Subject: AC servo motor for our transfer axes, 20,000 a year

Hello,

We supply powered axes to a large builder of packaging lines. They reopen our prices every year, so we need a mid-priced motor that can be built steadily at 20,000 a year. We take you to have what a motor maker usually has: winding, machining, grinding and assembly in house, and suppliers for forgings, pressings, castings, mouldings, profiles, sintered parts, heat treatment and electronics.

We need a 2 kW AC servo motor: 9.55 N m continuous at 2,000 rpm, 28.65 N m peak, 3,000 rpm at most, both ways. Our 220 V class drive gives 13.4 A continuous and 40.2 A peak. It reads 20-bit incremental feedback over RS-485 and supplies 5 V. The axes are horizontal, so no holding brake.

The machine plate is metal, with a 110 H7 bore and four M8 threads on a 145 mm circle. The flange is 130 mm square with a 6 mm pilot, and the cap screws go in from the motor's side. The shaft is 22 h6, 55 mm out with 47 mm usable, with an 8 x 7 x 36 key open to the tip and an M6 thread 20 mm deep. It carries 490 N across at the middle of the usable length and 98 N along.

Our cables end in MIL-DTL-5015 plugs: 20-18 for power (phases on F, I, B, earth on E) and 20-29 for feedback. Both must enter from above.

Behind the mounting face we have 210 mm. Without plugs, nothing may stand more than 125 mm above the shaft's axis. One fitter lifts the motor into place, so keep it under 10 kg.

It runs at up to 40 °C in washdown spray, IP65, with gearbox oil against its front. Bearings should last 20,000 hours. Our workshop must be able to change the feedback unit without disturbing the bearings.

Regards,
Purchasing and Axis Engineering

**Design reasoning**

**What the axis asks for**

Rated power and torque agree: 2,000 W / 209 rad/s = 9.55 N m. The 490 N side load acts 31.5 mm ahead of the mounting face. The key, shaft, rotor, stator, housing and front shield must each pass on 28.65 N m.

**Design decisions**

1. **One coil on each tooth.** I choose 12 teeth and 10 magnet poles. A distributed winding would carry every turn across a pole pitch, 2π × 47 / 10 = 30 mm, and past its neighbours. Here a turn crosses an 8.5 mm tooth, and the coil ends stand only 8.5 mm out of the iron. That saves length and copper, and a needle winder can wind in place.

2. **An 80 mm stack with a 75 mm bore.** Rated torque asks for 255 N at the bore, or 13.5 kPa over its surface, which suits a motor without a fan. At 0.87 N m/A it takes 11 A. Each phase has two parallel paths of two coils, 42 turns of 1.06 mm wire each, so the wire carries 5.5 / 0.88 = 6.2 A/mm². A 60 mm stack would need 8.3 A/mm². At 3,000 rpm the line voltage is √3 × 10.2 / 11 × 314 / 3 = 168 V with cold magnets, which leaves the 220 V drive room to push current.

3. **Surface magnets in two staggered rows.** Twelve teeth and ten poles cog 60 times a turn, every 6°. Two rows set 3° apart oppose each other's cogging. Each 18 g magnet pulls outward with about 60 N at 3,000 rpm, so a 0.3 mm glass band backs up the adhesive. That leaves a running gap of 0.7 mm. One rotor sheet serves both rows, since the rear pack is turned over.

4. **An extruded housing with notched corners.** The M8 screws come from behind, so their 13 mm heads must pass along the motor. A plain square body would block them. The housing is therefore a cross in section, and its 7 mm notch radius clears the head by 0.5 mm. A die-cast housing loses: over 110 mm, 1.5° of draft leaves 2.9 mm a side to bore away, which opens the casting's pores. The shield screws can't sit on the diagonals, where the metal ends at a radius of 65.5 mm, so their 137 mm circle is turned by 11°.

5. **The stator is shrunk in.** It is 0.2 mm larger than its 120 mm bore. Aluminium outgrows it by 0.00137 mm/K, so 0.09 mm is left at 100 °C. The pressure is then 70,000 × 0.09 / 120 × 5 / 60 = 4.4 MPa, which holds about 800 N m at a friction of 0.1. With 0.04 mm lost to tolerance it still holds over 400 N m. Cold, the wall carries 117 MPa on average, of the 170 MPa at which 6063-T6 yields. The 5 mm faces carry more than that average, and the edge of the pin's hole up to three times it, 351 MPa, so metal yields there. Before release, a sum with yielding must show that the wall neither cracks nor loses its grip, or the shrink must be cut. A pin clocks the stator and carries no torque.

6. **The front bearing locates and the rear one slides.** Bearing centres are 118 mm apart. At 80 K of warming, housing and shaft differ by about 0.11 mm, which would load two fixed bearings against each other. A 6206 is therefore clamped in front, and a 6204 slides behind on a wave washer. The front one carries 490 × 161.5 / 118 = 670 N across, and up to 98 + 127 = 225 N along. That makes about 0.83 kN equivalent, and (19.5 / 0.83)³ × 10⁶ / (60 × 3,000) gives 72,000 h.

7. **A C45 shaft.** At peak torque the 18 mm round left beside the keyway sees about 25 MPa. The key's flank in the shaft sees 2,600 N / (3.25 × 32) = 25 MPa. The rotor sheets are pressed on and keyed by a tongue. If that tongue carried everything, it would see about 18 MPa.

8. **The feedback unit rides on the shaft.** A bought 20-bit optical encoder sits on a 1:10 taper. Bolting its body rigidly would force any shaft run-out into its small bearings. A bent spring mount lets it follow the shaft but not turn. One central screw and four mount screws free it, and an M5 screw pushes it off the taper. The main bearings stay untouched.

9. **Sealed joints, with screw holes outside them.** O-rings seal both shields. The cap and pedestal gaskets are squeezed from 1.5 to 1.2 mm, with metal lands as stops. Receptacle screws end in blind holes. The shaft seal's open side faces the gearbox oil. It is FKM for the heat.

10. **Two heights for two plugs.** The power receptacle's solder cups reach 12 mm below its flange, where the housing has only a 5 mm wall. It therefore stands on a 24 mm pedestal. The feedback receptacle sits on the encoder cap, 59 mm further back and about 40 mm lower.

11. **Leads with slack.** A ring-shaped board joins the 24 coil ends. Three 16 AWG leads run half round behind it and up through a grommet. Their slack lets the receptacle be lifted. Five encoder wires make one loop, so the cap comes off before it is unplugged. The earth lead is screwed to bare housing metal.

**Making 20,000 a year**

- Shields, cap and pedestal: die-cast A380, with draft, cored pockets and stock only where they are machined.
- Housing: extruded 6063-T6, sawn, bored and tapped.
- Stator and rotor sheets: stamped from 0.5 mm M400-50A with bonding varnish, then baked into packs.
- Bobbins: moulded in PBT-GF30 as two halves, pushed on from both ends.
- Shaft: turned, hardened under the seal, and its seats and taper ground in one holding.
- Balance rings, bearing retainer and encoder mount: stamped.
- Connection board: FR4, etched in heavy copper.
- Cap gasket, pedestal gasket and label: die-cut.
- Bought: winding wire, slot liners, bearings, seals, magnets, encoder, receptacles, terminals, warning sign and standard fasteners.

**Putting it together**

1. Line the slots, fit the bobbins, wind, press in the terminals, fit the board and varnish.
2. Press the pin into the housing, heat it to 180 °C and put the stator in. Fit the pedestal and connect the power receptacle.
3. Press the rings and rotor packs on the shaft. Bond and band the magnets, balance, and press on the rear bearing.
4. Clamp the front bearing in its shield. This comes before the rotor, which would block a screwdriver's way to the retainer's screws.
5. Press in the shaft, then fit the circlip and seal from the front.
6. Guide the stator over the rotor; the magnets pull hard across 0.7 mm.
7. Add the rear shield, encoder and cap. Test, then fit the key, the label and the warning sign.

**Check against the brief**

- Continuous torque: to be tested. I estimate 10.2 N m at 11 A cold and 7% less with warm magnets, so it needs slightly over 11 A of the 13.4 A.
- Peak torque: to be tested. Warm, it needs 33 A by proportion and, as the iron saturates, about 36 A or somewhat more, of 40.2 A. The power pins are rated for 23 A and the coil terminals for 10 A, so peaks must be short; how short must be worked out.
- 3,000 rpm both ways: 168 V of 220 V, before the winding's own drop, which has to be added; to be tested.
- 20-bit RS-485 feedback at 5 V: drawn, but the drive's incremental protocol and its pins on the 20-29 plug must be asked of the buyer.
- No brake, machine face (110 h7 x 6 pilot, 145 mm circle), shaft end (22 h6 x 55, 36 mm open keyway, M6 x 20) and plugs (20-18 and 20-29, facing up): met.
- Shaft loads: met. The side load bends the 22 mm step with 490 × 23.5 / 1,045 = 11 MPa, or 33 MPa with a notch factor of 3, against about 250 MPa for C45 in fatigue, and the clamped front bearing takes the 98 N.
- Bearing life: 72,000 h of 20,000 by fatigue. Grease life at about 97 °C isn't shown; it must be worked out and the grease named. Seal lip to be tested.
- Length behind the face: met, 187.5 mm of 210.
- Height above the axis: met, 111.3 mm of 125.
- Mass: about 8.5 kg by my tally of pieces, under 10 kg; to be weighed.
- IP65, and gearbox oil at the shaft seal: to be tested, with plugs mated. The stator pin's hole goes through the housing wall and is closed only by the pin's press fit and the label; sealant must be added.
- 40 °C: to be tested. I estimate 97 °C at the housing and 124 °C in the winding. The encoder's limit is 115 °C; its own temperature has still to be worked out. The housing is too hot to touch. A hot-surface sign therefore sits on top, ahead of the label, and the instructions call for a guard on the machine, open enough for cooling air, wherever hands can reach the motor. The buyer has yet to agree.
- Encoder change: met, but the new unit must be set to the rotor's poles.
- Price and output at 20,000 a year: not costed or shown; piece costs and line times must be worked out.

To save parts, the winding has no temperature sensor. Protection rests on the drive's overload trip and the encoder's overheat alarm. The instructions have the trip set to this motor's warm current, 11 × 9.55 / (10.2 × 0.93) = 11.1 A, since the drive's own 13.4 A would make (13.4 / 11.1)² = 1.5 times the heat in the wire. They also have the drive stop on the encoder's alarm. At 36 A the wire goes from 124 °C to class F's 155 °C in about 10 s. Whether the drive trips sooner is a question to the buyer; if not, the winding needs a sensor.

design.py (build123d, millimetres) builds the pieces and their assembly, and ends with product, the parts list, where each made piece names the folder of its shop programs. Its other words: bodies: what moves as one, the first standing still; joins: how the copies of a body hold; joints: a tree, each at 0 in the pose drawn; flexible: thin and springy; cables: drawn only; order: each copy with the way it comes from, and how far; show: about six seconds of the product at work; stands: false if it is held, hung or bolted down; mounted: what a wall, door or bench holds; set: formed after fitting; in_place: wound, tied or threaded where it sits; yearly: how many are made in a year; spec: the ratings, loads, sizes and flows of such a product; drives: what moves each axis; tools: tool points with their payload. Part 1 of 2:

FILE: design.py
"""AC servo motor, 130 mm frame: 2 kW, 9.55 N m at 2,000 rpm, 12 teeth and 10 poles, 20-bit encoder, oil seal, no brake."""
from math import cos, hypot, radians, sin, sqrt, tan

from build123d import *


# Pieces on the motor's axis are built along z, with y up. A size that ends in _AT is a station from the mounting face.
FRAME, FRAME_CORNER, FLANGE_T = 130, 15, 11.5
AXIS_HEIGHT = FRAME / 2
LENGTH = 187.5
PILOT_D, PILOT_H = 110, 6
BOLT_CIRCLE, BOLT_D = 145, 9
PILOT_PLAY, SHAFT_PLAY = 0.02, 0.006  # the middles of h7 and h6
STOCK, SKIM = 0.5, 0.3  # machining stock, and the least of it on a drafted face
DRAFT, BORE_DRAFT, CORE_DRAFT = 1, 1.5, 2
EDGE, LEAD_IN, RAMP = 0.3, 0.5, 0.8  # chamfers
CLEARANCE = {2.5: 2.9, 3: 3.4, 4: 4.5, 6: 6.6}  # ISO 273 medium
PITCH = {2.5: 0.45, 3: 0.5, 4: 0.7, 5: 0.8, 6: 1}

# Housing
HOUSING_AT, HOUSING_L = -18.5, 110
BAND_W, BAND_EDGE, NOTCH_R = 88.5, 4, 7  # the notches pass the head of an M8 cap screw
GROOVE_PITCH, GROOVE_FIRST = 5.6, 23.3
GROOVE_W = 3.8  # 4.4 would leave ribs too thin for the extrusion die
GROOVE_DEPTH, GROOVE_R = 3.5, 0.4
STATOR_D, SHOULDER_D = 120, 118
SHRINK = 0.2  # the housing goes on at 180 C; it outgrows the stack by 0.00137 a kelvin, so 0.09 is left at 100 C
PIN_D, PIN_L, PIN_X, PIN_TIP, PIN_AT, PIN_PLAY = 4, 8, 15.5, 56, -63, 0.8  # under the label: the stack's groove slides along it, which clocks the stator
PIN_FIT, DOWEL_PLAY = 0.02, 0.1  # pins are tight in the housing and free in the shields
SPIGOT_D, SPIGOT_L, SPIGOT_BORE, SPIGOT_PLAY = 121, 6.5, 116, 0.04  # a plain land of 3.2 enters ahead of the O-ring and the dowel
SEAT_GROWTH = 0.03  # the shrink fit opens the housing's seats by this or more, so the shields' spigots are turned larger by as much
TIE_CIRCLE, TIE_ANGLE, TIE_SEAT_D, TIE_SEAT_DEPTH = 137, 56, 12, 7
TIE_L, TIE_TAP = 25, 17
DOWEL_D, DOWEL_L, DOWEL_DEPTH, DOWEL_X, DOWEL_Y = 3, 8, 5, 16, 62
POCKET_CIRCLE, POCKET_FROM, POCKET_LONG, POCKET_SHORT, POCKET_WALL, POCKET_R = 122.2, 19, 30, 12, 1.7, 1
EAR_POCKET_R, EAR_POCKET_W, EAR_POCKET_ARC, EAR_POCKET_DEPTH = 9, 3, 130, 6  # behind the flange, round each bolt's seat
CORD, GLAND_W, GLAND_DEPTH = 1.5, 2, 1.2  # O-rings, squeezed by a fifth

# Front shield
FACE_STEPS, FACE_STEP_H, FACE_STEP_W = (28, 33.5, 43, 50.5), 1.5, 1.2
PILOT_EDGE = 1
SEAL_D, SEAL_W, SEAL_AT = 44, 6, -0.5
SEAL_STOP_D, SEAL_LEAD_IN, SEAL_FIT = 41, 0.7, 0.2
FRONT_BEARING, FRONT_BEARING_AT = (30, 62, 16), -20  # 6206
FRONT_SEAT_D, FRONT_HUB_AT = FRONT_BEARING[1] - 0.006, FRONT_BEARING_AT + 0.15  # K7; the ring stands proud, so the retainer clamps it
FRONT_HUB_D, FRONT_RELIEF_D, FRONT_RELIEF_AT, FRONT_FLOOR_AT = 69, 55, -2.5, -1
WALL, RIB_T, RIBS, BOSS_D, CAST_R, STEP_R = 4, 3.5, 6, 9, 1.5, 0.6
RETAINER_CIRCLE, RETAINER_ANGLE, FACE_HOLE_D = 77, 90, 4
FACE_HOLE_DEPTH, RETAINER_TAP = 6, 9  # blind from both sides, so that no hole passes the oil seal by
RETAINER_D, RETAINER_BORE, RETAINER_T, RETAINER_EAR, RETAINER_LEAD = 72, 54, 2, 11, 8

# Rear shield
REAR_AT, REAR_T = HOUSING_AT - HOUSING_L, 10.5
REAR_BEARING, REAR_BEARING_AT = (20, 47, 14), -137  # 6204
REAR_SEAT_D = REAR_BEARING[1] + 0.02  # G7: the outer ring slides as the shaft grows
SEAT_RING_AT = REAR_BEARING_AT + REAR_BEARING[2] / 2  # an O-ring in the seat centres the outer ring and keeps it from creeping round
REAR_HUB_D, REAR_HUB_H, REAR_BORE, REAR_RIB_H, REAR_BOSS_H = 55, SPIGOT_L, 38, 5.5, 6.5
WAVE_D, WAVE_BORE, WAVE_T, WAVE_GAP, WAVE_PRESS, WAVES = 46.5, 39, 0.45, 2, 0.2, 4
CAP_SPIGOT_D, CAP_SPIGOT_L, WELL_D, WELL_DEPTH = 66, 5, 60, 1.5

# Encoder cap
GASKET_T, RECESS = 1.5, 1.2  # cap and pedestal stand on metal lands, which limit their gaskets' squeeze to a fifth
CAP_RECESS_W, CAP_GASKET_W, GASKET_PLAY, NUB_Y = 86, 4, 0.4, 14
BACK_AT = REAR_AT - REAR_T
CAP_L = LENGTH + BACK_AT
CAP_D, CAP_WALL = 68.5, 2.5
CAP_CROWN, CROWN_RIM, CAP_INNER_R = 1.5, 3, 3
CAP_FLOOR = CAP_CROWN + CAP_WALL - CAP_L
FINS, FIN_PITCH, FIN_H, FIN_W = 21, 13.5, 2.2, 2
SEAT_W, SEAT_H, SEAT_AT, SEAT_BLEND = 38, 48.5, -166.5, 7
CAP_FLANGE_D, CAP_FLANGE_T, LUG_D, LUG_H, LUG_X, LUG_Y, LUG_TAP = 82, 5, 10, 10, 49, 19.5, 7.2
DECK_T, ROOF_T, ROOF_W = 8.5, 4.5, 22  # under each receptacle, so that its screws' holes are blind; thinner between them in the cap

# Pedestal, label and receptacles: MIL-DTL-5015 box receptacles, shell size 20, thread 1 1/4-18 UNEF
PEDESTAL_AT, PEDESTAL_H, PEDESTAL_TOP, PEDESTAL_R, PEDESTAL_DRAFT = -107.5, 24, 38, 1.5, 3
FOOT_W, FOOT_L, FOOT_T, FOOT_R = 53, 41, 4, 3
FOOT_X, FOOT_Y, SCALLOP_R, SCALLOP_X = 23, 11.5, 5, 22.3
ROOM_W, ROOM_R, THROAT_D, M3_TAP, FOOT_TAP, FOOT_RECESS_W = 33, 3, 29.5, 5.5, 7, 40
LEAD_HOLE_D, LEAD_HOLE_AT, GROMMET_BORE, GROMMET_D, GROMMET_T, GROMMET_L, GROMMET_FIT = 9.5, -118, 7.5, 11, 1, 4, 0.2
EARTH_X, EARTH_AT, EARTH_WASHER_T, EARTH_LUG_T, EARTH_LUG_L = 11, -118, 0.5, 0.8, 11
LABEL_W, LABEL_L, LABEL_T, LABEL_R, LABEL_AT = 51, 28, 0.2, 1, -72
SIGN_W, SIGN_R, SIGN_AT = 25, 1.5, -36  # the hot-surface sign, on the flat ahead of the label
SHELL_FLANGE, SHELL_FLANGE_T, SHELL_CORNER, SHELL_HOLES = 38, 2.5, 4.5, 29.4
SHELL_THREAD, SHELL_PITCH, SHELL_L, SHELL_NOSE, SHELL_BORE = 31.75, 25.4 / 18, 19, 29.5, 27
SHELL_BACK_D, SHELL_BACK_L, CUP_L = 28.6, 8, 4
SHELL_GASKET_T, SHELL_GAP = 1, 0.8  # squeezed by a fifth
PHASE_PIN, SIGNAL_PIN = (2.4, 17), (1.6, 12.5)  # contact sizes 12 and 16: diameter, and height over the flange
PHASE_PIN_PITCH, OUTER_PIN_R, INNER_PIN_R = 6.35, 8.7, 4.4

# Shaft
SHAFT_D, SHAFT_OUT, SHAFT_USABLE, LAND_D = 22, 55, 47, 28
KEY_W, KEY_H, KEY_L, KEY_DEPTH, KEY_ANGLE = 8, 7, 36, 4, 210  # DIN 6885
KEYWAY_W = KEY_W - 0.03  # P9
TIP_TAP = 20
LAND_AT, COLLAR_D, CORE_SEAT_D, REAR_COLLAR_D, NECK_D, NECK_AT = 0, 36, 32, 26, 14, -143
CLIP_D, CLIP_T, CLIP_GROOVE_W = 28.6, 1.5, 1.6  # DIN 471
BEARING_FIT, CORE_FIT, BALLS = 0.011, 0.04, 8  # journals m5, which takes up 0.013 of the bearings' C3 play
RELIEF_W, RELIEF_DEPTH = 1.5, 0.25  # run-outs for the grinding wheel
TAPER_D, TAPER_L, TAPER, TAPER_TAP = 9, 10, 1 / 10, 11
SPLINE_W, SPLINE_DEPTH = 5, 2

# Stator
STACK_AT, STACK_L, SHEET_T = -33, 80, 0.5
SHEETS = round(STACK_L / SHEET_T)
STACK_END = STACK_AT - STACK_L
TEETH, STATOR_BORE, TOOTH_W, SHOE_R, SHOE_TIP_R, YOKE_R, SLOT_BACK_R, SLOT_MOUTH = 12, 75, 8.5, 40, 38.6, 54, 55.2, 4
PUNCH_R = 0.5
LINER_T, LINER_R, LINER_CUFF, CUFF_Y, LINER_SHORT = 0.2, 0.3, 3, 8.5, 0.3  # its cuffs stand out of the stack behind the coils
BOBBIN_WALL, BOBBIN_PLAY, BOBBIN_DRAFT, SKIRT_L, SKIRT_R, NEEDLE_GAP = 1.5, LINER_T + 0.05, 0.5, 32, 0.6, 3  # the skirts lap over the liners
BRIDGE_H, BRIDGE_R, CHEEK_R, INNER_CHEEK_H, OUTER_CHEEK_H, OUTER_CHEEK_W = 2.5, 2, 0.4, 7, 9, 20
POST_R, POST_T, POST_W, POST_H = 53.9, 3.3, 15, 9.5  # the rear bobbin's terminal post, on which the connection board lies
PEG_D, PEG_HOLE, PEG_HEAD_D, PEG_HEAD_H, PEG_POINT = 1.8, 2.1, 3.5, 0.7, 0.5
TERMINAL_W, TERMINAL_T, TERMINAL_H, TERMINAL_SLOT, TERMINAL_PIN, TERMINAL_OUT = 3.8, 1, 5.5, 0.96, 0.8, 1.4
TERMINAL_PLAY = 0.02  # at the pocket's mouth; its draft grips the terminal further down
WIRE, LAYERS = 1.12, (4, 4, 4, 5, 5, 5, 5, 6, 6)  # over the enamel; the layers of each row from the bore outward, with room for 44 turns
TAIL_D, TAIL_Y, TAIL_H, TAIL_SLOT, TERMINAL_HOLE = 1.04, 4, 6, 1.2, 1.6  # a coil's ends lie in slots across the post
COIL_R = (SHOE_R + YOKE_R) / 2
BOARD_T, RING_D, RING_BORE, RING_NOTCH_W, RING_NOTCH_Y = 1.6, 113, 64, 12, 50
LEAD_D, LEAD_PAD_HOLE, PAD_ANGLE, PAD_STEP, LEAD_SLANT = 2.1, 1.8, -96, 14, 20  # 16 AWG in PTFE
SLACK_RINGS, SLACK_AT, EARTH_LOOP_R = (40.5, 38, 35.5), -127, 9  # the leads' slack, which lets the receptacle be lifted out

# Rotor
POLES, STAGGER, ROTOR_D, LIGHTENING_D, LIGHTENING_R = 10, 3, 65, 11, 23
NIB_W, NIB_H, TONGUE_H, TONGUE_PLAY = 1, 0.8, 1.5, 0.1
MAGNET_W, MAGNET_T, MAGNET_EDGE, BANDAGE_T = 18.8, 4, 1.4, 0.3
BALANCE_D, BALANCE_T, BALANCE_HOLE_D, BALANCE_HOLE_R = 68, 3, 5, 27

# Encoder and its mount; their own z points to the rear, from the shield's face
ENCODER_AT = BACK_AT - CAP_SPIGOT_L
ENCODER_D, ENCODER_L, ENCODER_FLATS, ENCODER_TAP, NOSE_D, DRUM_Z = 44, 23, 40, 6, 24, 14
HUB_D, HUB_NOSE, HUB_END, HUB_COLLAR_D, HUB_PLAY, HUB_ACCESS_D = 12, 0.5, 19, 16, 0.2, 9
SOCKET_D, JACK = TAPER_D - 0.012, 5  # the central screw draws the hub up the 1:10 taper, and an M5 screw pushes it off
MOUNT_T, MOUNT_R, MOUNT_H, MOUNT_BORE, MOUNT_CORNER = 0.3, 1.8, 8, 26, 3
LEG_X, LEG_W, WING_X, WING_SCREW_X, WING_SCREW_Y, MOUNT_TAP = 21, 22, 30.5, 27, 7, 6.5
ARM_W, ARM_END, ARM_SCREW_X, ARM_SCREW_Z = 18, 20.5, 5.5, 17
LOOP_R, LOOP_AT, SIGNAL_WIRE_D = 14, 3.2, 1  # the harness's service loop
SOCKET, SOCKET_Y, PLUG, PLUG_SEAT, PLUG_PITCH = (9.5, 4.2, 4), 14, (7.5, 2.8, 5.7), 1.6, 1.25  # JST GH, five ways

RING_SEAT_AT, FACE_HOLE_AT = STACK_AT + BALANCE_T, PILOT_H - 2 * FACE_STEP_H
REAR_GLAND = RAMP + GLAND_W / 2
FRONT_GLAND_AT, SEAT_GLAND = HOUSING_AT - REAR_GLAND, SEAT_RING_AT - REAR_AT
CLIP_AT, REAR_COLLAR_AT = FRONT_BEARING_AT + FRONT_BEARING[2], REAR_BEARING_AT + REAR_BEARING[2]
RELIEFS = [(FRONT_BEARING[0], FRONT_BEARING_AT, FRONT_BEARING_AT + RELIEF_W), (REAR_BEARING[0], REAR_COLLAR_AT - RELIEF_W, REAR_COLLAR_AT)]
REAR_FLOOR, REAR_END = REAR_BEARING_AT - WAVE_GAP - REAR_AT, -REAR_T - CAP_SPIGOT_L
CORE_SEAT_END = STACK_END - BALANCE_T - 1
TAPER_AT = ENCODER_AT - HUB_NOSE
SHAFT_END = TAPER_AT - TAPER_L


def polar(r, angle):
    return r * cos(radians(angle)), r * sin(radians(angle))


def circle_of(r, count, start=0):
    return [polar(r, start + 360 * k / count) for k in range(count)]


def corners(x, y):
    return [(x, y), (-x, y), (-x, -y), (x, -y)]


def mirrored(quarter):
    """A whole outline from its corners in the first quadrant."""
    return [(way_x * x, way_y * y, *radius) for way_x, way_y in corners(1, 1) for x, y, *radius in quarter[::way_x * way_y]]


def turned_by(point, angle):
    c, s = polar(1, angle)
    return (point[0] * c - point[1] * s, point[0] * s + point[1] * c, *point[2:])


def lean(depth, angle=DRAFT):
    return depth * tan(radians(angle))


BOLTS = circle_of(BOLT_CIRCLE / 2, 4, 45)
TIES = circle_of(TIE_CIRCLE / 2, 4, TIE_ANGLE)
FRONT_DOWEL, REAR_DOWEL = (-DOWEL_X, -DOWEL_Y), (DOWEL_X, -DOWEL_Y)
RETAINER_SCREWS = circle_of(RETAINER_CIRCLE / 2, 3, RETAINER_ANGLE)
LUGS = corners(LUG_X, LUG_Y)
FEET = corners(FOOT_X, FOOT_Y)
SHELL_SCREWS = corners(SHELL_HOLES / 2, SHELL_HOLES / 2)
WING_SCREWS = corners(WING_SCREW_X, WING_SCREW_Y)
ARM_SCREWS = [Rot(0, 0, angle) * Pos(x, ENCODER_FLATS / 2, ARM_SCREW_Z) * Rot(-90, 0, 0) for angle in (0, 180) for x in (-ARM_SCREW_X, ARM_SCREW_X)]
MOUNT_RING = [(LEG_X - MOUNT_R - 1, LEG_W / 2), (ARM_W / 2, ENCODER_FLATS / 2 - MOUNT_R - 1)]  # the roots of a leg and an arm
TOOTH_ANGLES = [(k + 0.5) * 360 / TEETH for k in range(TEETH)]
TERMINALS = [[turned_by((POST_R, side * TAIL_Y), angle) for side in (-1, 1)] for angle in TOOTH_ANGLES]
PEGS = [polar(POST_R, angle) for angle in TOOTH_ANGLES]
LEAD_PADS = [polar(r, PAD_ANGLE - k * PAD_STEP) for k, r in enumerate(SLACK_RINGS)]  # U, V, W
PHASE_PINS = [(k * PHASE_PIN_PITCH, 0) for k in (1, 0, -1)]  # F, I, B
SPARE_PINS = [polar(OUTER_PIN_R, angle) for angle in (-45, -90, -135, 135, 90, 45)]  # E, the earth, comes first
ENCODER_PINS = [*circle_of(OUTER_PIN_R, 11, 106), *circle_of(INNER_PIN_R, 5, 18), (0, 0)]  # A to L, M to S, T


def outline(points, plane=Plane.XY):
    """A closed sketch through corners (x, y), or (x, y, radius) where a corner is rounded."""
    clockwise = sum(a[0] * b[1] - a[1] * b[0] for a, b in zip(points, [*points[1:], points[0]])) < 0
    with BuildSketch() as sketch:
        with BuildLine():
            Polyline(*[p[:2] for p in (points[::-1] if clockwise else points)], close=True)
        make_face()
        for radius in sorted({p[2] for p in points if len(p) > 2}):
            spots = [p for p in points if p[2:] == (radius,)]
            fillet([v for v in sketch.vertices() if any(hypot(v.X - p[0], v.Y - p[1]) < 1e-4 for p in spots)], radius)
    return plane * sketch.face()


def section(points):
    """The half section of a round feature, through corners (radius, z)."""
    return outline(points, Plane.XZ)


def bore_section(points):
    """The half section of all that lies between a contour and the axis."""
    return section([(0, points[0][1]), *points, (0, points[-1][1])])


def rim_section(points, reach=FRAME):
    """The half section of all that lies outside a contour and beyond its first point."""
    beyond = points[0][1] + (PILOT_H if points[0][1] > points[-1][1] else -PILOT_H)
    return section([(points[0][0], beyond), *points, (reach, points[-1][1]), (reach, beyond)])


def gland_section(d, z):
    """An O-ring's groove, whose outer diameter is d."""
    return section([(d / 2 - GLAND_DEPTH, z - GLAND_W / 2), (d / 2, z - GLAND_W / 2), (d / 2, z + GLAND_W / 2), (d / 2 - GLAND_DEPTH, z + GLAND_W / 2)])


def arc_about_x(r, angle):
    return Edge.make_three_point_arc(*[polar(r, k * angle / 2) for k in (-1, 0, 1)])


def tapped(size, depth):
    """A blind tapped hole down from z = 0: the thread, then the tap drill's run-out and point."""
    core, drilled = (size - PITCH[size]) / 2, depth + 2 * PITCH[size]
    with BuildPart() as hole:
        revolve(section([(0, 0), (size / 2, 0), (size / 2, -depth), (core, -depth), (core, -drilled), (0, -drilled - lean(core, 20))]), Axis.Z)
    return hole.part


def facing_down(z):
    return Location((0, 0, z), (180, 0, 0))


def rearward(z):
    """A sketch plane that looks to the rear, with y still up."""
    return Plane((0, 0, z), x_dir=(-1, 0, 0), z_dir=(0, 0, -1))


def cross_corners(grooved=False):
    """The body's outline: two crossed bands, notched at the corners for the mounting bolts. The top face has one groove less a side."""
    half, band, points = FRAME / 2, BAND_W / 2, []
    for quarter in range(4):
        side = [(half, -band, BAND_EDGE)]
        rows = [GROOVE_FIRST + k * GROOVE_PITCH for k in range(quarter == 1, 3)] if grooved else []
        for y in sorted([*rows, *[-row for row in rows]]):
            a, b, floor = y - GROOVE_W / 2, y + GROOVE_W / 2, half - GROOVE_DEPTH
            side += [(half, a, GROOVE_R), (floor, a, GROOVE_R), (floor, b, GROOVE_R), (half, b, GROOVE_R)]
        points += [turned_by(p, 90 * quarter) for p in [*side, (half, band, BAND_EDGE), (band, band, NOTCH_R)]]
    return points


def spigot_contour(d, root, tip):
    """A spigot from its tip, over the lead-in, to its root."""
    r, way = (d - SPIGOT_PLAY) / 2, 1 if root > tip else -1
    return [(r - LEAD_IN, tip), (r, tip + way * LEAD_IN), (r, root)]


def mouth(d, z, way, lead_in=LEAD_IN):
    """The lead-in of a bore that starts at z and runs toward +z (way 1) or -z (way -1)."""
    return [(d / 2 + lead_in, z), (d / 2, z + way * lead_in)]


def taper_r(d, along):
    return (d - TAPER * along) / 2


# Turned contours (radius, z), each from the face that the tool comes in at
PILOT_CONTOUR = [((PILOT_D - PILOT_PLAY) / 2, PILOT_H), ((PILOT_D - PILOT_PLAY) / 2, 0)]
SEAL_CONTOUR = [*mouth(SEAL_D, PILOT_H, -1, SEAL_LEAD_IN), (SEAL_D / 2, SEAL_AT), (SEAL_STOP_D / 2, SEAL_AT), (SEAL_STOP_D / 2, FRONT_RELIEF_AT - STOCK)]
FRONT_SPIGOT_CONTOUR = spigot_contour(SPIGOT_D + SEAT_GROWTH, HOUSING_AT, HOUSING_AT - SPIGOT_L)
FRONT_SEAT_CONTOUR = [
    (RETAINER_CIRCLE / 2 + BOSS_D, FRONT_HUB_AT), *mouth(FRONT_SEAT_D, FRONT_HUB_AT, 1), (FRONT_SEAT_D / 2, CLIP_AT), (FRONT_RELIEF_D / 2, CLIP_AT)]
REAR_SPIGOT_CONTOUR = spigot_contour(SPIGOT_D + SEAT_GROWTH, 0, SPIGOT_L)
REAR_SEAT_CONTOUR = [*mouth(REAR_SEAT_D, REAR_HUB_H, -1), (REAR_SEAT_D / 2, REAR_FLOOR), (REAR_BORE / 2, REAR_FLOOR), (REAR_BORE / 2, REAR_END)]
CAP_SPIGOT_CONTOUR = spigot_contour(CAP_SPIGOT_D, -REAR_T, REAR_END)
CAP_MOUTH_CONTOUR = [*mouth(CAP_SPIGOT_D, -RECESS, -1), (CAP_SPIGOT_D / 2, -CAP_SPIGOT_L - 1), (CAP_SPIGOT_D / 2 - 1, -CAP_SPIGOT_L - 2)]
HOUSING_CONTOUR = [
    (SPIGOT_D / 2 + RAMP / 2, 0), (SPIGOT_D / 2, -RAMP), (SPIGOT_D / 2, -SPIGOT_L - 0.5), (STATOR_D / 2, -SPIGOT_L - 1.5),
    (STATOR_D / 2, STACK_END - HOUSING_AT), (SHOULDER_D / 2, STACK_END - HOUSING_AT), (SHOULDER_D / 2, SPIGOT_L + EDGE - HOUSING_L),
    (SPIGOT_D / 2, SPIGOT_L + EDGE - HOUSING_L), (SPIGOT_D / 2, RAMP - HOUSING_L), (SPIGOT_D / 2 + RAMP / 2, -HOUSING_L)]
# The shaft's steps from each end to the collar: diameter, the station where it starts, lead-in
SHAFT_FRONT = [
    (SHAFT_D - SHAFT_PLAY, SHAFT_OUT, RAMP), (LAND_D, SHAFT_OUT - SHAFT_USABLE, RAMP),
    (FRONT_BEARING[0] + BEARING_FIT, LAND_AT, LEAD_IN), (COLLAR_D, FRONT_BEARING_AT, EDGE)]
SHAFT_REAR = [
    (NECK_D, NECK_AT, LEAD_IN), (REAR_BEARING[0] + BEARING_FIT, REAR_BEARING_AT - 1, LEAD_IN), (REAR_COLLAR_D, REAR_COLLAR_AT, EDGE),
    (CORE_SEAT_D + CORE_FIT, CORE_SEAT_END, RAMP), (COLLAR_D, RING_SEAT_AT, EDGE)]
TAPER_CONTOUR = [
    (taper_r(TAPER_D, TAPER_L) - EDGE, SHAFT_END), (taper_r(TAPER_D, TAPER_L - EDGE), SHAFT_END + EDGE), (TAPER_D / 2, TAPER_AT), (TAPER_D / 2, NECK_AT)]
SOCKET_CONTOUR = [(SOCKET_D / 2 + EDGE, HUB_NOSE), *[(taper_r(SOCKET_D, along), HUB_NOSE + along) for along in (EDGE, TAPER_L + 1)]]


def stepped(steps, way):
    """The contour over a shaft's steps, which follow each other toward +z (way 1) or -z (way -1)."""
    points = []
    for d, z, lead_in in steps:
        points += [(points[-1][0], z)] if points else []
        points += [(d / 2 - lead_in, z), (d / 2, z + way * lead_in)]
    return points


def face_contour():
    """The pilot's face from the seal outward: two steps down and two up."""
    points, z = [], PILOT_H
    for r, way in zip(FACE_STEPS, (-1, -1, 1, 1)):
        points += [(r - FACE_STEP_W / 2, z, 1), (r + FACE_STEP_W / 2, z + way * FACE_STEP_H, 1)]
        z += way * FACE_STEP_H
    return points


def core_pin(d, length):
    """A tapered pin from z = 0 downward, which leaves stock for a drill of d."""
    with BuildPart() as pin:
        Cone((d - STOCK) / 2 - lean(length, CORE_DRAFT), (d - STOCK) / 2, length, align=(Align.CENTER, Align.CENTER, Align.MAX))
    return pin.part


def dowel_hole():
    """A shield's hole for its dowel, from z = 0 downward, with a lead-in."""
    with BuildPart() as hole:
        revolve(bore_section([*mouth(DOWEL_D + DOWEL_PLAY, 0, -1, EDGE), ((DOWEL_D + DOWEL_PLAY) / 2, -DOWEL_DEPTH)]), Axis.Z)
    return hole.part


def corner_pockets(z, depth):
    """The two pockets that core a shield's corner out from its joint face, on either side of the screw"""
    reach, band, notch = FRAME / 2 - WALL, BAND_W / 2 - POCKET_WALL, NOTCH_R + POCKET_WALL
    with BuildPart() as pockets:
        with BuildSketch(Plane.XY.offset(z)) as plan:
            with Locations((POCKET_FROM, POCKET_FROM)):
                Rectangle(reach - POCKET_FROM, POCKET_LONG, align=Align.MIN)
                Rectangle(POCKET_SHORT, reach - POCKET_FROM, align=Align.MIN)
            with Locations((band, band)):
                RectangleRounded(FRAME, FRAME, notch, align=Align.MIN, mode=Mode.SUBTRACT)
            Circle(POCKET_CIRCLE / 2, mode=Mode.SUBTRACT)
            fillet(plan.vertices().filter_by(lambda v: abs(v.X - band - notch) > 0.01), POCKET_R)
        extrude(amount=depth, taper=DRAFT)
        fillet(pockets.edges().group_by(Axis.Z)[-1 if depth > 0 else 0], STEP_R)
    return pockets.part


def cored(d, wide_at, narrow_at, *radius):
    """A bore as it is cast: tapered, with stock for the boring bar, and rounded at its narrow end if a radius is given."""
    return [(d / 2 - SKIM, wide_at), (d / 2 - SKIM - lean(abs(wide_at - narrow_at), BORE_DRAFT), narrow_at, *radius)]


def front_shield_casting():
    pilot, hub, ring = PILOT_D / 2, FRONT_HUB_D / 2, SPIGOT_BORE / 2
    back, hub_end, ring_end = HOUSING_AT - STOCK, FRONT_BEARING_AT - STOCK, HOUSING_AT - SPIGOT_L
    pilot_side = [(pilot - PILOT_EDGE, PILOT_H), (pilot + SKIM, PILOT_H - PILOT_EDGE - SKIM), (pilot + STOCK, STOCK, STEP_R), (ring, STOCK)]
    room = [
        (hub, ring_end - 1), (hub, hub_end), (hub + lean(-hub_end, CORE_DRAFT), FRONT_FLOOR_AT, CAST_R), (pilot - WALL / 2, FRONT_FLOOR_AT, CAST_R),
        (pilot, -WALL, STEP_R), (ring - lean(-WALL - ring_end, BORE_DRAFT), -WALL, STEP_R), (ring, ring_end), (ring, ring_end - 1)]
    bore = [
        *cored(SEAL_D, PILOT_H, SEAL_AT + STOCK, STEP_R), *cored(SEAL_STOP_D, SEAL_AT + STOCK, FRONT_RELIEF_AT),
        (FRONT_RELIEF_D / 2 - SKIM, FRONT_RELIEF_AT, STEP_R), (FRONT_RELIEF_D / 2, CLIP_AT - STOCK),
        *reversed(cored(FRONT_BEARING[1], hub_end, CLIP_AT - STOCK, STEP_R))]
    with BuildPart() as casting:
        # Flange, neck, pilot, spigot and hub
        with BuildSketch(rearward(STOCK)):
            RectangleRounded(FRAME, FRAME, FRAME_CORNER)
        extrude(amount=FLANGE_T + STOCK, taper=DRAFT)
        extrude(outline(cross_corners(), rearward(STOCK)), amount=STOCK - back, taper=DRAFT)
        revolve(section([(0, PILOT_H), *face_contour(), *pilot_side, (ring, 0), (0, 0)]), Axis.Z)
        revolve(section([(ring - 1, back), (SPIGOT_D / 2 + STOCK, back), (SPIGOT_D / 2 + SKIM, ring_end), (ring - 1, ring_end)]), Axis.Z)
        revolve(bore_section([(hub + 1, back), (hub + 1, hub_end)]), Axis.Z)
        # The room for the winding heads, with its ribs and the retainer's bosses
        revolve(section(room), Axis.Z, mode=Mode.SUBTRACT)
        with BuildSketch(rearward(0)):
            with PolarLocations((hub + ring) / 2, RIBS, RETAINER_ANGLE):
                Rectangle(ring - hub + 2, RIB_T)
        extrude(amount=-HOUSING_AT - WALL, taper=CORE_DRAFT)
        fillet(casting.edges(Select.NEW), STEP_R)
        with BuildSketch(rearward(0)):
            with PolarLocations((RETAINER_CIRCLE - WALL) / 2, len(RETAINER_SCREWS), RETAINER_ANGLE):
                SlotCenterToCenter(WALL, BOSS_D)
        extrude(amount=-hub_end, taper=DRAFT)
        fillet(casting.edges(Select.NEW), STEP_R)
        # Cored bores, pockets and holes
        revolve(bore_section(bore), Axis.Z, mode=Mode.SUBTRACT)
        with PolarLocations(0, 4):
            add(corner_pockets(back, -back - WALL), mode=Mode.SUBTRACT)
        with BuildSketch(Plane.XY.offset(-FLANGE_T)):
            with PolarLocations(BOLT_CIRCLE / 2, 4, 45):
                SlotArc(arc_about_x(EAR_POCKET_R, EAR_POCKET_ARC), EAR_POCKET_W)
        extrude(amount=EAR_POCKET_DEPTH, taper=CORE_DRAFT, mode=Mode.SUBTRACT)
        fillet(casting.edges(Select.LAST).group_by(Axis.Z)[-1], STEP_R)
        with Locations(*[Pos(*p) * facing_down(-FLANGE_T) for p in BOLTS]):
            add(core_pin(BOLT_D, FLANGE_T + STOCK), mode=Mode.SUBTRACT)
        with Locations(*[(*p, STOCK) for p in TIES]):
            add(core_pin(TIE_SEAT_D, TIE_SEAT_DEPTH), mode=Mode.SUBTRACT)
        with Locations(*[Pos(*p) * facing_down(back) for p in TIES]):
            add(core_pin(CLEARANCE[6], STOCK - TIE_SEAT_DEPTH - back), mode=Mode.SUBTRACT)
        with Locations(*[Pos(*p) * facing_down(hub_end) for p in RETAINER_SCREWS]):
            add(core_pin(4 - PITCH[4] + SKIM, RETAINER_LEAD), mode=Mode.SUBTRACT)
    return casting.part


def make_front_shield():
    with BuildPart() as shield:
        add(front_shield_casting())
        revolve(rim_section(PILOT_CONTOUR), Axis.Z, mode=Mode.SUBTRACT)
        chamfer(shield.faces().filter_by(Axis.Z).filter_by_position(Axis.Z, -0.01, 0.01)[0].outer_wire().edges(), EDGE)
        revolve(bore_section(SEAL_CONTOUR), Axis.Z, mode=Mode.SUBTRACT)
        revolve(rim_section(FRONT_SPIGOT_CONTOUR), Axis.Z, mode=Mode.SUBTRACT)
        revolve(gland_section(SPIGOT_D, FRONT_GLAND_AT), Axis.Z, mode=Mode.SUBTRACT)
        revolve(bore_section([(FRONT_SEAT_CONTOUR[0][0], FRONT_BEARING_AT - 2 * STOCK), *FRONT_SEAT_CONTOUR]), Axis.Z, mode=Mode.SUBTRACT)
        with Locations(*BOLTS):
            Hole(BOLT_D / 2)
        with Locations(*TIES):
            CounterBoreHole(CLEARANCE[6] / 2, TIE_SEAT_D / 2, TIE_SEAT_DEPTH)
        with Locations(*[(*p, FACE_HOLE_AT) for p in RETAINER_SCREWS]):
            Hole(FACE_HOLE_D / 2, FACE_HOLE_DEPTH)
        with Locations(*[Pos(*p) * facing_down(FRONT_HUB_AT) for p in RETAINER_SCREWS]):
            add(tapped(4, RETAINER_TAP), mode=Mode.SUBTRACT)
        with Locations(Pos(*FRONT_DOWEL) * facing_down(HOUSING_AT)):
            add(dowel_hole(), mode=Mode.SUBTRACT)
    return shield.part


def make_housing():
    top = Plane((0, FRAME / 2, -HOUSING_AT), x_dir=(1, 0, 0), z_dir=(0, 1, 0))
    with BuildPart() as housing:
        extrude(outline(cross_corners(grooved=True)), amount=-HOUSING_L)
        revolve(bore_section(HOUSING_CONTOUR), Axis.Z, mode=Mode.SUBTRACT)
        with Locations(*TIES):
            Hole((6 - PITCH[6]) / 2)
        with Locations(*[(*p, z) for p in TIES for z in (0, -HOUSING_L)]):
            Hole(6 / 2, TIE_TAP)
        with Locations((*FRONT_DOWEL, 0), (*REAR_DOWEL, -HOUSING_L)):
            Hole((DOWEL_D - PIN_FIT) / 2, DOWEL_DEPTH)
        with Locations(top):
            with Locations((PIN_X, -PIN_AT)):
                Hole((PIN_D - PIN_FIT) / 2, FRAME / 2 - PIN_TIP)
            with Locations((0, -LEAD_HOLE_AT)):
                CounterSinkHole(LEAD_HOLE_D / 2, LEAD_HOLE_D / 2 + EDGE, FRAME - STATOR_D, 90)
            with Locations((EARTH_X, -EARTH_AT)):
                Hole(4 / 2, FRAME - STATOR_D)
            with Locations(*[(x, y - PEDESTAL_AT) for x, y in FEET]):
                add(tapped(3, FOOT_TAP), mode=Mode.SUBTRACT)
    return housing.part


def rear_shield_casting():
    hub, ring, floor = REAR_HUB_D / 2, SPIGOT_BORE / 2, WALL - REAR_T
    back, end, well = -REAR_T - STOCK, REAR_END - STOCK, REAR_END + WELL_DEPTH
    room = [
        (hub, REAR_HUB_H), (hub + lean(REAR_HUB_H - floor, CORE_DRAFT), floor, CAST_R),
        (ring - lean(SPIGOT_L - floor, BORE_DRAFT), floor, CAST_R), (ring, SPIGOT_L)]
    bore = [
        *cored(REAR_BEARING[1], REAR_HUB_H, REAR_FLOOR + STOCK, STEP_R), *cored(REAR_BORE, REAR_FLOOR + STOCK, well),
        (WELL_D / 2 - SKIM, well, STEP_R), (WELL_D / 2, end)]
    with BuildPart() as casting:
        # Plate, hub and both spigots
        extrude(outline(cross_corners(), rearward(STOCK)), amount=STOCK - back, taper=DRAFT)
        revolve(bore_section([(SPIGOT_D / 2 + STOCK, STOCK), (SPIGOT_D / 2 + SKIM, SPIGOT_L)]), Axis.Z)
        revolve(bore_section([(CAP_SPIGOT_D / 2 + STOCK, back), (CAP_SPIGOT_D / 2 + SKIM, end)]), Axis.Z)
        # The room for the phase leads, with its ribs and the bosses of the cap's screws
        revolve(section(room), Axis.Z, mode=Mode.SUBTRACT)
        with BuildSketch(Plane.XY.offset(floor)):
            with PolarLocations((hub + ring) / 2, RIBS):
                Rectangle(ring - hub + 2, RIB_T)
        extrude(amount=REAR_RIB_H, taper=CORE_DRAFT)
        fillet(casting.edges(Select.NEW), STEP_R)
        with BuildSketch(Plane.XY.offset(floor)):
            with Locations(*corners(LUG_X + WALL, LUG_Y)):
                SlotCenterToCenter(2 * WALL, BOSS_D)
            Circle((SPIGOT_BORE + SPIGOT_D) / 4, mode=Mode.INTERSECT)
        extrude(amount=REAR_BOSS_H, taper=CORE_DRAFT)
        fillet(casting.edges(Select.NEW), STEP_R)
        # Cored pockets, bores and holes, and the pads of the encoder's mount
        with PolarLocations(0, 4):
            add(corner_pockets(STOCK, floor - STOCK), mode=Mode.SUBTRACT)
        revolve(bore_section(bore), Axis.Z, mode=Mode.SUBTRACT)
        with BuildSketch(rearward(well)):
            with Locations(*WING_SCREWS):
                Circle(BOSS_D / 2)
        extrude(amount=WELL_DEPTH + STOCK, taper=CORE_DRAFT)
        with Locations(*[Pos(*p) * facing_down(back) for p in TIES]):
            add(core_pin(CLEARANCE[6], STOCK - back), mode=Mode.SUBTRACT)
    return casting.part


def make_rear_shield():
    with BuildPart() as shield:
        add(rear_shield_casting())
        revolve(rim_section(REAR_SPIGOT_CONTOUR), Axis.Z, mode=Mode.SUBTRACT)
        revolve(gland_section(SPIGOT_D, REAR_GLAND), Axis.Z, mode=Mode.SUBTRACT)
        revolve(bore_section(REAR_SEAT_CONTOUR), Axis.Z, mode=Mode.SUBTRACT)
        revolve(gland_section(REAR_SEAT_D + 2 * GLAND_DEPTH, SEAT_GLAND), Axis.Z, mode=Mode.SUBTRACT)
        revolve(rim_section([(0, REAR_END), *CAP_SPIGOT_CONTOUR]), Axis.Z, mode=Mode.SUBTRACT)
        with Locations(*TIES):
            Hole(CLEARANCE[6] / 2)
        with Locations(REAR_DOWEL):
            add(dowel_hole(), mode=Mode.SUBTRACT)
        with Locations(*[Pos(*p) * facing_down(-REAR_T) for p in LUGS]):
            add(tapped(4, LUG_TAP), mode=Mode.SUBTRACT)
        with Locations(*[Pos(*p) * facing_down(REAR_END) for p in WING_SCREWS]):
            add(tapped(3, MOUNT_TAP), mode=Mode.SUBTRACT)
    return shield.part


CAP_SEAT = Plane((0, SEAT_H, SEAT_AT - BACK_AT), x_dir=(1, 0, 0), z_dir=(0, 1, 0))


def cap_plan():
    """The cap's flange, round the cup, the seat and the screw lugs."""
    with BuildSketch() as plan:
        Circle(CAP_FLANGE_D / 2)
        RectangleRounded(2 * LUG_X + LUG_D + 1, 2 * LUG_Y + LUG_D + 1, LUG_D / 2 + 0.5)
        RectangleRounded(SEAT_W + 2 * WALL, SEAT_H, 2, align=(Align.CENTER, Align.MIN))
    return plan.sketch


def encoder_cap_casting():
    r, inner, end = CAP_D / 2, CAP_SPIGOT_D / 2 - SKIM, CAP_CROWN - CAP_L
    grow = lean(STOCK - end)
    with BuildPart() as casting:
        revolve(bore_section([(r + grow, STOCK), (r, end), (r - CROWN_RIM, end), (r - CROWN_RIM - CAP_CROWN, -CAP_L)]), Axis.Z)
        with BuildSketch(rearward(STOCK)):
            Rectangle(SEAT_W + 2 * grow, SEAT_H + SKIM + grow, align=(Align.CENTER, Align.MIN))
        extrude(amount=STOCK - end, taper=DRAFT)
        fillet(casting.edges(Select.NEW).filter_by(lambda e: e.center().Y > SEAT_H / 2 and e.bounding_box().size.Z > CAP_L / 2), SEAT_BLEND)
        # Flange and screw lugs
        extrude(rearward(STOCK) * cap_plan(), amount=CAP_FLANGE_T + STOCK, taper=CORE_DRAFT)
        fillet(casting.edges(Select.NEW).group_by(Axis.Z)[0], STEP_R)
        with BuildSketch(rearward(-CAP_FLANGE_T)):
            with Locations(*LUGS):
                Circle(LUG_D / 2 - SKIM)
        extrude(amount=LUG_H - CAP_FLANGE_T, taper=CORE_DRAFT)
        with BuildSketch(rearward(STOCK)):
            with PolarLocations(r, FINS, 270 - FIN_PITCH * (FINS - 1) / 2, FIN_PITCH * FINS):
                SlotOverall(2 * (FIN_H + grow) - 0.4, FIN_W + 2 * grow - 0.4)
        extrude(amount=STOCK - end, taper=DRAFT * 0.75)
        # The cup's inside, and a channel above it for the receptacle's back
        revolve(bore_section([(inner, STOCK), (inner - lean(CAP_L, BORE_DRAFT), CAP_FLOOR, CAP_INNER_R)]), Axis.Z, mode=Mode.SUBTRACT)
        with BuildSketch(rearward(STOCK)) as channel:
            RectangleRounded(SEAT_W - 2 * CAP_WALL + 2 * lean(CAP_L), SEAT_H - DECK_T + lean(CAP_L), 2, align=(Align.CENTER, Align.MIN))
            RectangleRounded(ROOF_W + 2 * lean(CAP_L), SEAT_H - ROOF_T + lean(CAP_L), 2, align=(Align.CENTER, Align.MIN))
            fillet(channel.vertices().filter_by(lambda v: abs(v.Y - SEAT_H + DECK_T - lean(CAP_L)) < 0.01 and abs(v.X) < ROOF_W / 2 + 1), 1)
        extrude(amount=STOCK - CAP_FLOOR, taper=DRAFT, mode=Mode.SUBTRACT)
        with Locations(*[(*p, STOCK) for p in LUGS]):
            add(core_pin(CLEARANCE[4] + 0.2, LUG_H + STOCK), mode=Mode.SUBTRACT)
    return casting.part


def make_encoder_cap():
    with BuildPart() as cap:
        add(encoder_cap_casting())
        split(bisect_by=Plane.XY, keep=Keep.BOTTOM)
        split(bisect_by=CAP_SEAT, keep=Keep.BOTTOM)
        Box(CAP_RECESS_W, FRAME, 2 * RECESS, mode=Mode.SUBTRACT)
        revolve(bore_section(CAP_MOUTH_CONTOUR), Axis.Z, mode=Mode.SUBTRACT)
        with Locations(*LUGS):
            Hole(CLEARANCE[4] / 2)
        with Locations(CAP_SEAT):
            Hole(THROAT_D / 2, DECK_T + 1)
            with Locations(*SHELL_SCREWS):
                add(tapped(3, M3_TAP), mode=Mode.SUBTRACT)
    return cap.part


def make_cap_gasket():
    """A narrow band round the spigot and the channel. Four nubs key it in the cap's recess, where its adhesive back keeps it."""
    with BuildPart() as gasket:
        with BuildSketch():
            with Locations((0, NUB_Y), (0, -NUB_Y)):
                RectangleRounded(CAP_RECESS_W - GASKET_PLAY, CAP_GASKET_W, 1)
            for grow, mode in ((CAP_GASKET_W, Mode.ADD), (0, Mode.SUBTRACT)):
                Circle((CAP_SPIGOT_D + GASKET_PLAY) / 2 + grow, mode=mode)
                RectangleRounded(SEAT_W - 2 + 2 * grow, SEAT_H - CAP_GASKET_W + grow, 2 + grow, align=(Align.CENTER, Align.MIN), mode=mode)
        extrude(amount=GASKET_T)
    return gasket.part


def pedestal_casting():
    rise = PEDESTAL_H + STOCK - FOOT_T
    grow = lean(rise, PEDESTAL_DRAFT)
    with BuildPart() as casting:
        with BuildSketch(Plane.XY.offset(-STOCK)):
            RectangleRounded(FOOT_W, FOOT_L, FOOT_R)
        extrude(amount=FOOT_T + STOCK, taper=CORE_DRAFT)
        with BuildSketch(Plane.XY.offset(FOOT_T)):
            RectangleRounded(PEDESTAL_TOP + 2 * grow, PEDESTAL_TOP + 2 * grow, PEDESTAL_R + grow)
        extrude(amount=rise, taper=PEDESTAL_DRAFT)
        with Locations(*[(*p, FOOT_T) for p in corners(SCALLOP_X + grow, FOOT_Y)]):
            Cone(SCALLOP_R, SCALLOP_R + grow, rise, align=(Align.CENTER, Align.CENTER, Align.MIN), mode=Mode.SUBTRACT)
        fillet(casting.faces().filter_by(Axis.Z).sort_by(Axis.Z)[1].inner_wires()[0].edges(), STEP_R)
        with BuildSketch(Plane.XY.offset(-STOCK)):
            RectangleRounded(ROOM_W, ROOM_W, ROOM_R)
        extrude(amount=PEDESTAL_H - DECK_T + STOCK, taper=CORE_DRAFT, mode=Mode.SUBTRACT)
        fillet(casting.edges(Select.LAST).group_by(Axis.Z)[-1], STEP_R)
        revolve(bore_section([(THROAT_D / 2 + 0.3, PEDESTAL_H - DECK_T), (THROAT_D / 2, PEDESTAL_H + STOCK)]), Axis.Z, mode=Mode.SUBTRACT)
    return casting.part


def make_pedestal():
    with BuildPart() as pedestal:
        add(pedestal_casting())
        split(bisect_by=Plane.XY, keep=Keep.TOP)
        split(bisect_by=Plane.XY.offset(PEDESTAL_H), keep=Keep.BOTTOM)
        Box(FOOT_RECESS_W, FRAME, 2 * RECESS, mode=Mode.SUBTRACT)
        with Locations(*FEET):
            Hole(CLEARANCE[3] / 2, FOOT_T)
        with Locations(*[(*p, PEDESTAL_H) for p in SHELL_SCREWS]):
            add(tapped(3, M3_TAP), mode=Mode.SUBTRACT)
    return pedestal.part


def make_pedestal_gasket():
    with BuildPart() as gasket:
        with BuildSketch():
            RectangleRounded(FOOT_RECESS_W - GASKET_PLAY, FOOT_L - GASKET_PLAY, FOOT_R)
            RectangleRounded(ROOM_W, ROOM_W, ROOM_R, mode=Mode.SUBTRACT)
        extrude(amount=GASKET_T)
    return gasket.part


def make_label():
    with BuildPart() as label:
        with BuildSketch():
            RectangleRounded(LABEL_W, LABEL_L, LABEL_R)
        extrude(amount=LABEL_T)
    return label.part


def make_shaft():
    with BuildPart() as shaft:
        revolve(bore_section([*stepped(SHAFT_FRONT, -1), *reversed([*TAPER_CONTOUR, *stepped(SHAFT_REAR, 1)])]), Axis.Z)
        for r, a, b in [(CLIP_D / 2, CLIP_AT, CLIP_AT + CLIP_GROOVE_W), *[(d / 2 - RELIEF_DEPTH, a, b) for d, a, b in RELIEFS]]:
            revolve(section([(r, a), (COLLAR_D, a), (COLLAR_D, b), (r, b)]), Axis.Z, mode=Mode.SUBTRACT)
        with BuildSketch(Plane.YZ.offset(SHAFT_D / 2 - KEY_DEPTH)):
            with Locations((0, SHAFT_OUT)):
                SlotOverall(2 * KEY_L, KEYWAY_W, rotation=90)
        extrude(amount=KEY_H, mode=Mode.SUBTRACT)
        # The groove for the rotor sheets' tongues
        with BuildSketch(Plane.YZ.offset(CORE_SEAT_D / 2 - SPLINE_DEPTH)):
            with Locations((0, CORE_SEAT_END)):
                SlotCenterToCenter(2 * (STACK_AT - CORE_SEAT_END), SPLINE_W, rotation=90)
        extrude(amount=KEY_H, mode=Mode.SUBTRACT)
        for end, size, depth in ((Pos(0, 0, SHAFT_OUT), 6, TIP_TAP), (facing_down(SHAFT_END), 4, TAPER_TAP)):
            with Locations(end):
                add(tapped(size, depth), mode=Mode.SUBTRACT)
                CounterSinkHole(size / 2, size / 2 + 0.5, 2, 60)
    return shaft.part


def slot_corners():
    """One slot between two teeth, which lie half a pitch to each side of +x; its mouth runs on into the bore."""
    half = 180 / TEETH
    flank = [turned_by(p, half) for p in ((SHOE_R, -TOOTH_W / 2), (YOKE_R, -TOOTH_W / 2, PUNCH_R), (YOKE_R, -sqrt(SLOT_BACK_R ** 2 - YOKE_R ** 2)))]
    side = [(STATOR_BORE / 2 - 1, SLOT_MOUTH / 2), (SHOE_TIP_R, SLOT_MOUTH / 2), *flank]
    return [*[(p[0], -p[1], *p[2:]) for p in side], *reversed(side)]


def make_stator_sheet():
    with BuildPart() as sheet:
        with BuildSketch():
            Circle((STATOR_D + SHRINK) / 2)
            Circle(STATOR_BORE / 2, mode=Mode.SUBTRACT)
            with PolarLocations(0, TEETH):
                add(outline(slot_corners()), mode=Mode.SUBTRACT)
            with Locations((PIN_X, PIN_TIP - PIN_PLAY / 2)):
                RectangleRounded(PIN_D + PIN_PLAY, PIN_L, PUNCH_R, align=(Align.CENTER, Align.MIN), mode=Mode.SUBTRACT)
        extrude(amount=SHEET_T)
    return sheet.part


def liner_corners(inset):
    """The slot's wall from one tooth's tip round to the other's, moved into the slot by inset and rounded at its creases."""
    wall = [Vector(*p[:2]) for p in slot_corners()[1:-1]]
    ways = [(b - a).normalized() for a, b in zip(wall, wall[1:])]
    wall[0], wall[-1] = wall[0] + ways[0] * LINER_SHORT, wall[-1] - ways[-1] * LINER_SHORT
    normals = [Vector(-way.Y, way.X) for way in (ways[0], *ways, ways[-1])]
    first, *creases, last = [tuple(p + (a + b) * inset / (1 + a.dot(b)))[:2] for p, a, b in zip(wall, normals, normals[1:])]
    return [first, *[(*p, LINER_R + LINER_T - inset) for p in creases], last]


def make_slot_liner():
    """One film lines the whole slot along +x, under both halves of both bobbins"""
    with BuildPart() as liner:
        extrude(outline([*liner_corners(0), *reversed(liner_corners(LINER_T))]), amount=STACK_L / 2 + LINER_CUFF, both=True)
        # Only the back stands out of the stack, clear of the bobbins' bridges and posts
        for side in (1, -1):
            with BuildSketch(Plane.XY.offset(side * STACK_L / 2)):
                for way in (1, -1):
                    with Locations(Rot(0, 0, way * 180 / TEETH)):
                        Rectangle(2 * FRAME, 2 * CUFF_Y)
            extrude(amount=side * LINER_CUFF, mode=Mode.SUBTRACT)
    return liner.part


BOBBIN_IN, BOBBIN_OUT, BOBBIN_SIDE = SHOE_R + BOBBIN_PLAY, YOKE_R - BOBBIN_PLAY, TOOTH_W / 2 + BOBBIN_PLAY


def cheek_reach(r):
    """As far toward the next bobbin as leaves the winding needle its way."""
    return min(lean(r, 180 / TEETH) - NEEDLE_GAP / 2, sqrt(SLOT_BACK_R ** 2 - YOKE_R ** 2))


def skirt_corners(side, thin):
    """The channel that carries a coil's side in half a slot; thin comes off each of its faces."""
    a, b, t, w = BOBBIN_IN + thin, BOBBIN_OUT - thin, BOBBIN_SIDE + thin, BOBBIN_WALL - 2 * thin
    inner, outer = cheek_reach(BOBBIN_IN) - thin, cheek_reach(BOBBIN_OUT - BOBBIN_WALL) - thin
    points = ((a, inner), (a, t), (b, t, LINER_R), (b, outer), (b - w, outer), (b - w, t + w, SKIRT_R), (a + w, t + w, SKIRT_R), (a + w, inner))
    return [(x, side * y, *radius) for x, y, *radius in points]

def make_front_bobbin():
    """Half a bobbin, on the tooth along +x: it is pushed on from the stack's end, z = 0."""
    with BuildPart() as bobbin:
        with BuildSketch():
            with Locations((COIL_R, 0)):
                Rectangle(BOBBIN_OUT - BOBBIN_IN - BOBBIN_WALL, 2 * (BOBBIN_SIDE + BOBBIN_WALL))
        extrude(amount=BRIDGE_H)
        fillet(bobbin.edges().filter_by(Axis.X).group_by(Axis.Z)[-1], BRIDGE_R)
        for r, width, height in ((BOBBIN_IN, 2 * cheek_reach(BOBBIN_IN), INNER_CHEEK_H), (BOBBIN_OUT - BOBBIN_WALL, OUTER_CHEEK_W, OUTER_CHEEK_H)):
            with BuildSketch():
                with Locations((r + BOBBIN_WALL / 2, 0)):
                    Rectangle(BOBBIN_WALL, width)
            extrude(amount=height, taper=DRAFT)
        fillet(bobbin.edges().filter_by(lambda e: 0 < e.center().Z < BRIDGE_H + 0.01 and abs(e.center().X - COIL_R) > 1), CHEEK_R)
        for side in (1, -1):
            loft([outline(skirt_corners(side, 0)), outline(skirt_corners(side, lean(SKIRT_L, BOBBIN_DRAFT)), Plane.XY.offset(-SKIRT_L))], ruled=True)
    return bobbin.part


def rear_bobbin_moulding():
    """The same with a post for two terminals and the connection board, and its peg before it is melted over."""
    peg_l = BOARD_T + PEG_HEAD_H * (PEG_HEAD_D / PEG_D) ** 2 + PEG_POINT / 2
    with BuildPart() as bobbin:
        add(make_front_bobbin())
        with BuildSketch():
            with Locations((POST_R, 0)):
                Rectangle(POST_T, POST_W)
        extrude(amount=POST_H, taper=DRAFT)
        with BuildSketch(Plane.XY.offset(POST_H)):
            with Locations((POST_R, TAIL_Y), (POST_R, -TAIL_Y)):
                Rectangle(TERMINAL_T + TERMINAL_PLAY, TERMINAL_W + TERMINAL_PLAY)
        extrude(amount=-TERMINAL_H, taper=BOBBIN_DRAFT, mode=Mode.SUBTRACT)
        # The winder lays the wire's ends in slots across the pockets; on the coil's side these run down to the first layer
        for x_from, x_to, floor in ((POST_R, POST_R + POST_T, TAIL_H - TAIL_D / 2), (POST_R - POST_T, POST_R, BRIDGE_H)):
            with BuildSketch(Plane.XY.offset(floor)):
                with Locations(*[((x_from + x_to) / 2, side * TAIL_Y) for side in (1, -1)]):
                    Rectangle(x_to - x_from, TAIL_SLOT)
            extrude(amount=POST_H - floor, taper=-DRAFT, mode=Mode.SUBTRACT)
        with Locations((POST_R, 0, POST_H)):
            Cylinder(PEG_D / 2, peg_l, align=(Align.CENTER, Align.CENTER, Align.MIN))
        chamfer(bobbin.edges().sort_by(Axis.Z)[-1], PEG_POINT)
    return bobbin.part


def make_rear_bobbin():
    with BuildPart() as bobbin:
        add(rear_bobbin_moulding())
        split(bisect_by=Plane.XY.offset(POST_H + BOARD_T), keep=Keep.BOTTOM)
        with Locations((POST_R, 0, POST_H + BOARD_T)):
            Cylinder(PEG_HEAD_D / 2, PEG_HEAD_H, align=(Align.CENTER, Align.CENTER, Align.MIN))
    return bobbin.part


def make_coil():
    """42 turns in nested layers round the tooth along +x, with both ends led out through the rear bobbin's post; they are drawn as one body"""
    wide, long, last_row = 2 * (BOBBIN_SIDE + BOBBIN_WALL), STACK_L + 2 * BRIDGE_H, COIL_R + (len(LAYERS) - 1) / 2 * WIRE
    with BuildPart() as coil:
        for k, layers in enumerate(LAYERS):
            build = WIRE * (1 + (layers - 1) * cos(radians(30)))
            with BuildPart() as row:
                with BuildSketch(Plane.YZ.offset(COIL_R + (k - len(LAYERS) / 2) * WIRE)):
                    RectangleRounded(wide + 2 * build, long + 2 * build, BRIDGE_R + build)
                extrude(amount=WIRE)
                chamfer(row.edges().filter_by(lambda e: abs(e.length - WIRE) > 0.01), WIRE / 4)
        with BuildSketch(Plane.YZ):
            RectangleRounded(wide, long, BRIDGE_R)
        extrude(amount=YOKE_R, mode=Mode.SUBTRACT)
        chamfer([edge for end in (0, -1) for edge in coil.faces().sort_by(Axis.X)[end].inner_wires()[0].edges()], WIRE / 4)
        with BuildSketch(Plane.YZ.offset(last_row)):
            with Locations(*[(side * TAIL_Y, -STACK_L / 2 - TAIL_H) for side in (1, -1)]):
                Circle(TAIL_D / 2)
        extrude(amount=POST_R + POST_T / 3 - last_row)
    return coil.part


def make_connection_board():
    with BuildPart() as board:
        with BuildSketch():
            Circle(RING_D / 2)
            Circle(RING_BORE / 2, mode=Mode.SUBTRACT)
            with Locations((0, RING_NOTCH_Y)):
                RectangleRounded(RING_NOTCH_W, RING_NOTCH_W, 1, align=(Align.CENTER, Align.MIN), mode=Mode.SUBTRACT)
            for places, d in ((PEGS, PEG_HOLE), ([p for pair in TERMINALS for p in pair], TERMINAL_HOLE), (LEAD_PADS, LEAD_PAD_HOLE)):
                with Locations(*places):
                    Circle(d / 2, mode=Mode.SUBTRACT)
        extrude(amount=BOARD_T)
    return board.part


def make_rotor_sheet():
    """The poles lie half the stagger off the tongue, so that sheets which are turned over carry the second row."""
    with BuildPart() as sheet:
        with BuildSketch():
            Circle(ROTOR_D / 2)
            with PolarLocations(ROTOR_D / 2, POLES, STAGGER / 2 + 180 / POLES):
                Rectangle(2 * NIB_H, NIB_W)
            with PolarLocations(LIGHTENING_R, POLES, STAGGER / 2):
                Circle(LIGHTENING_D / 2, mode=Mode.SUBTRACT)
            Circle(CORE_SEAT_D / 2, mode=Mode.SUBTRACT)
            with Locations((CORE_SEAT_D / 2, 0)):
                Rectangle(2 * TONGUE_H, SPLINE_W - TONGUE_PLAY)
        extrude(amount=SHEET_T)
    return sheet.part


MAGNET_FOOT = sqrt(ROTOR_D ** 2 - MAGNET_W ** 2) / 2
CROWN = [(MAGNET_FOOT + MAGNET_EDGE, -MAGNET_W / 2), (ROTOR_D / 2 + MAGNET_T, 0), (MAGNET_FOOT + MAGNET_EDGE, MAGNET_W / 2)]


def make_magnet():
    with BuildPart() as magnet:
        with BuildSketch():
            with BuildLine():
                ThreePointArc(*CROWN)
                ThreePointArc((MAGNET_FOOT, -MAGNET_W / 2), (ROTOR_D / 2, 0), (MAGNET_FOOT, MAGNET_W / 2))
                for x, y in (CROWN[0], CROWN[2]):
                    Line((x, y), (MAGNET_FOOT, y))
            make_face()
        extrude(amount=STACK_L / 2)
    return magnet.part


def make_magnet_band():
    """Glass roving over one row of magnets; its resin fills the valleys between the crowns."""
    with BuildPart() as band:
        with BuildSketch():
            Circle(ROTOR_D / 2 + MAGNET_T + BANDAGE_T)
            with BuildLine():
                for k in range(POLES):
                    ThreePointArc(*[turned_by(p, k * 360 / POLES) for p in CROWN])
                    Line(turned_by(CROWN[2], k * 360 / POLES), turned_by(CROWN[0], (k + 1) * 360 / POLES))
            make_face(mode=Mode.SUBTRACT)
        extrude(amount=STACK_L / 2)
    return band.part


def make_balance_ring():
    with BuildPart() as ring:
        with BuildSketch():
            Circle(BALANCE_D / 2)
            with PolarLocations(BALANCE_HOLE_R, POLES):
                Circle(BALANCE_HOLE_D / 2, mode=Mode.SUBTRACT)
        extrude(amount=BALANCE_T)
        with Locations((0, 0, BALANCE_T)):
            CounterSinkHole(CORE_SEAT_D / 2, CORE_SEAT_D / 2 + LEAD_IN, counter_sink_angle=90)
    return ring.part


def make_bearing_retainer():
    with BuildPart() as retainer:
        with BuildSketch() as plan:
            Circle(RETAINER_D / 2)
            with Locations(*RETAINER_SCREWS):
                Circle(RETAINER_EAR / 2)
            fillet([v for v in plan.vertices() if abs(hypot(v.X, v.Y) - RETAINER_D / 2) < 1e-4], 3)
            Circle(RETAINER_BORE / 2, mode=Mode.SUBTRACT)
            with Locations(*RETAINER_SCREWS):
                Circle(CLEARANCE[4] / 2, mode=Mode.SUBTRACT)
        extrude(amount=RETAINER_T)
    return retainer.part
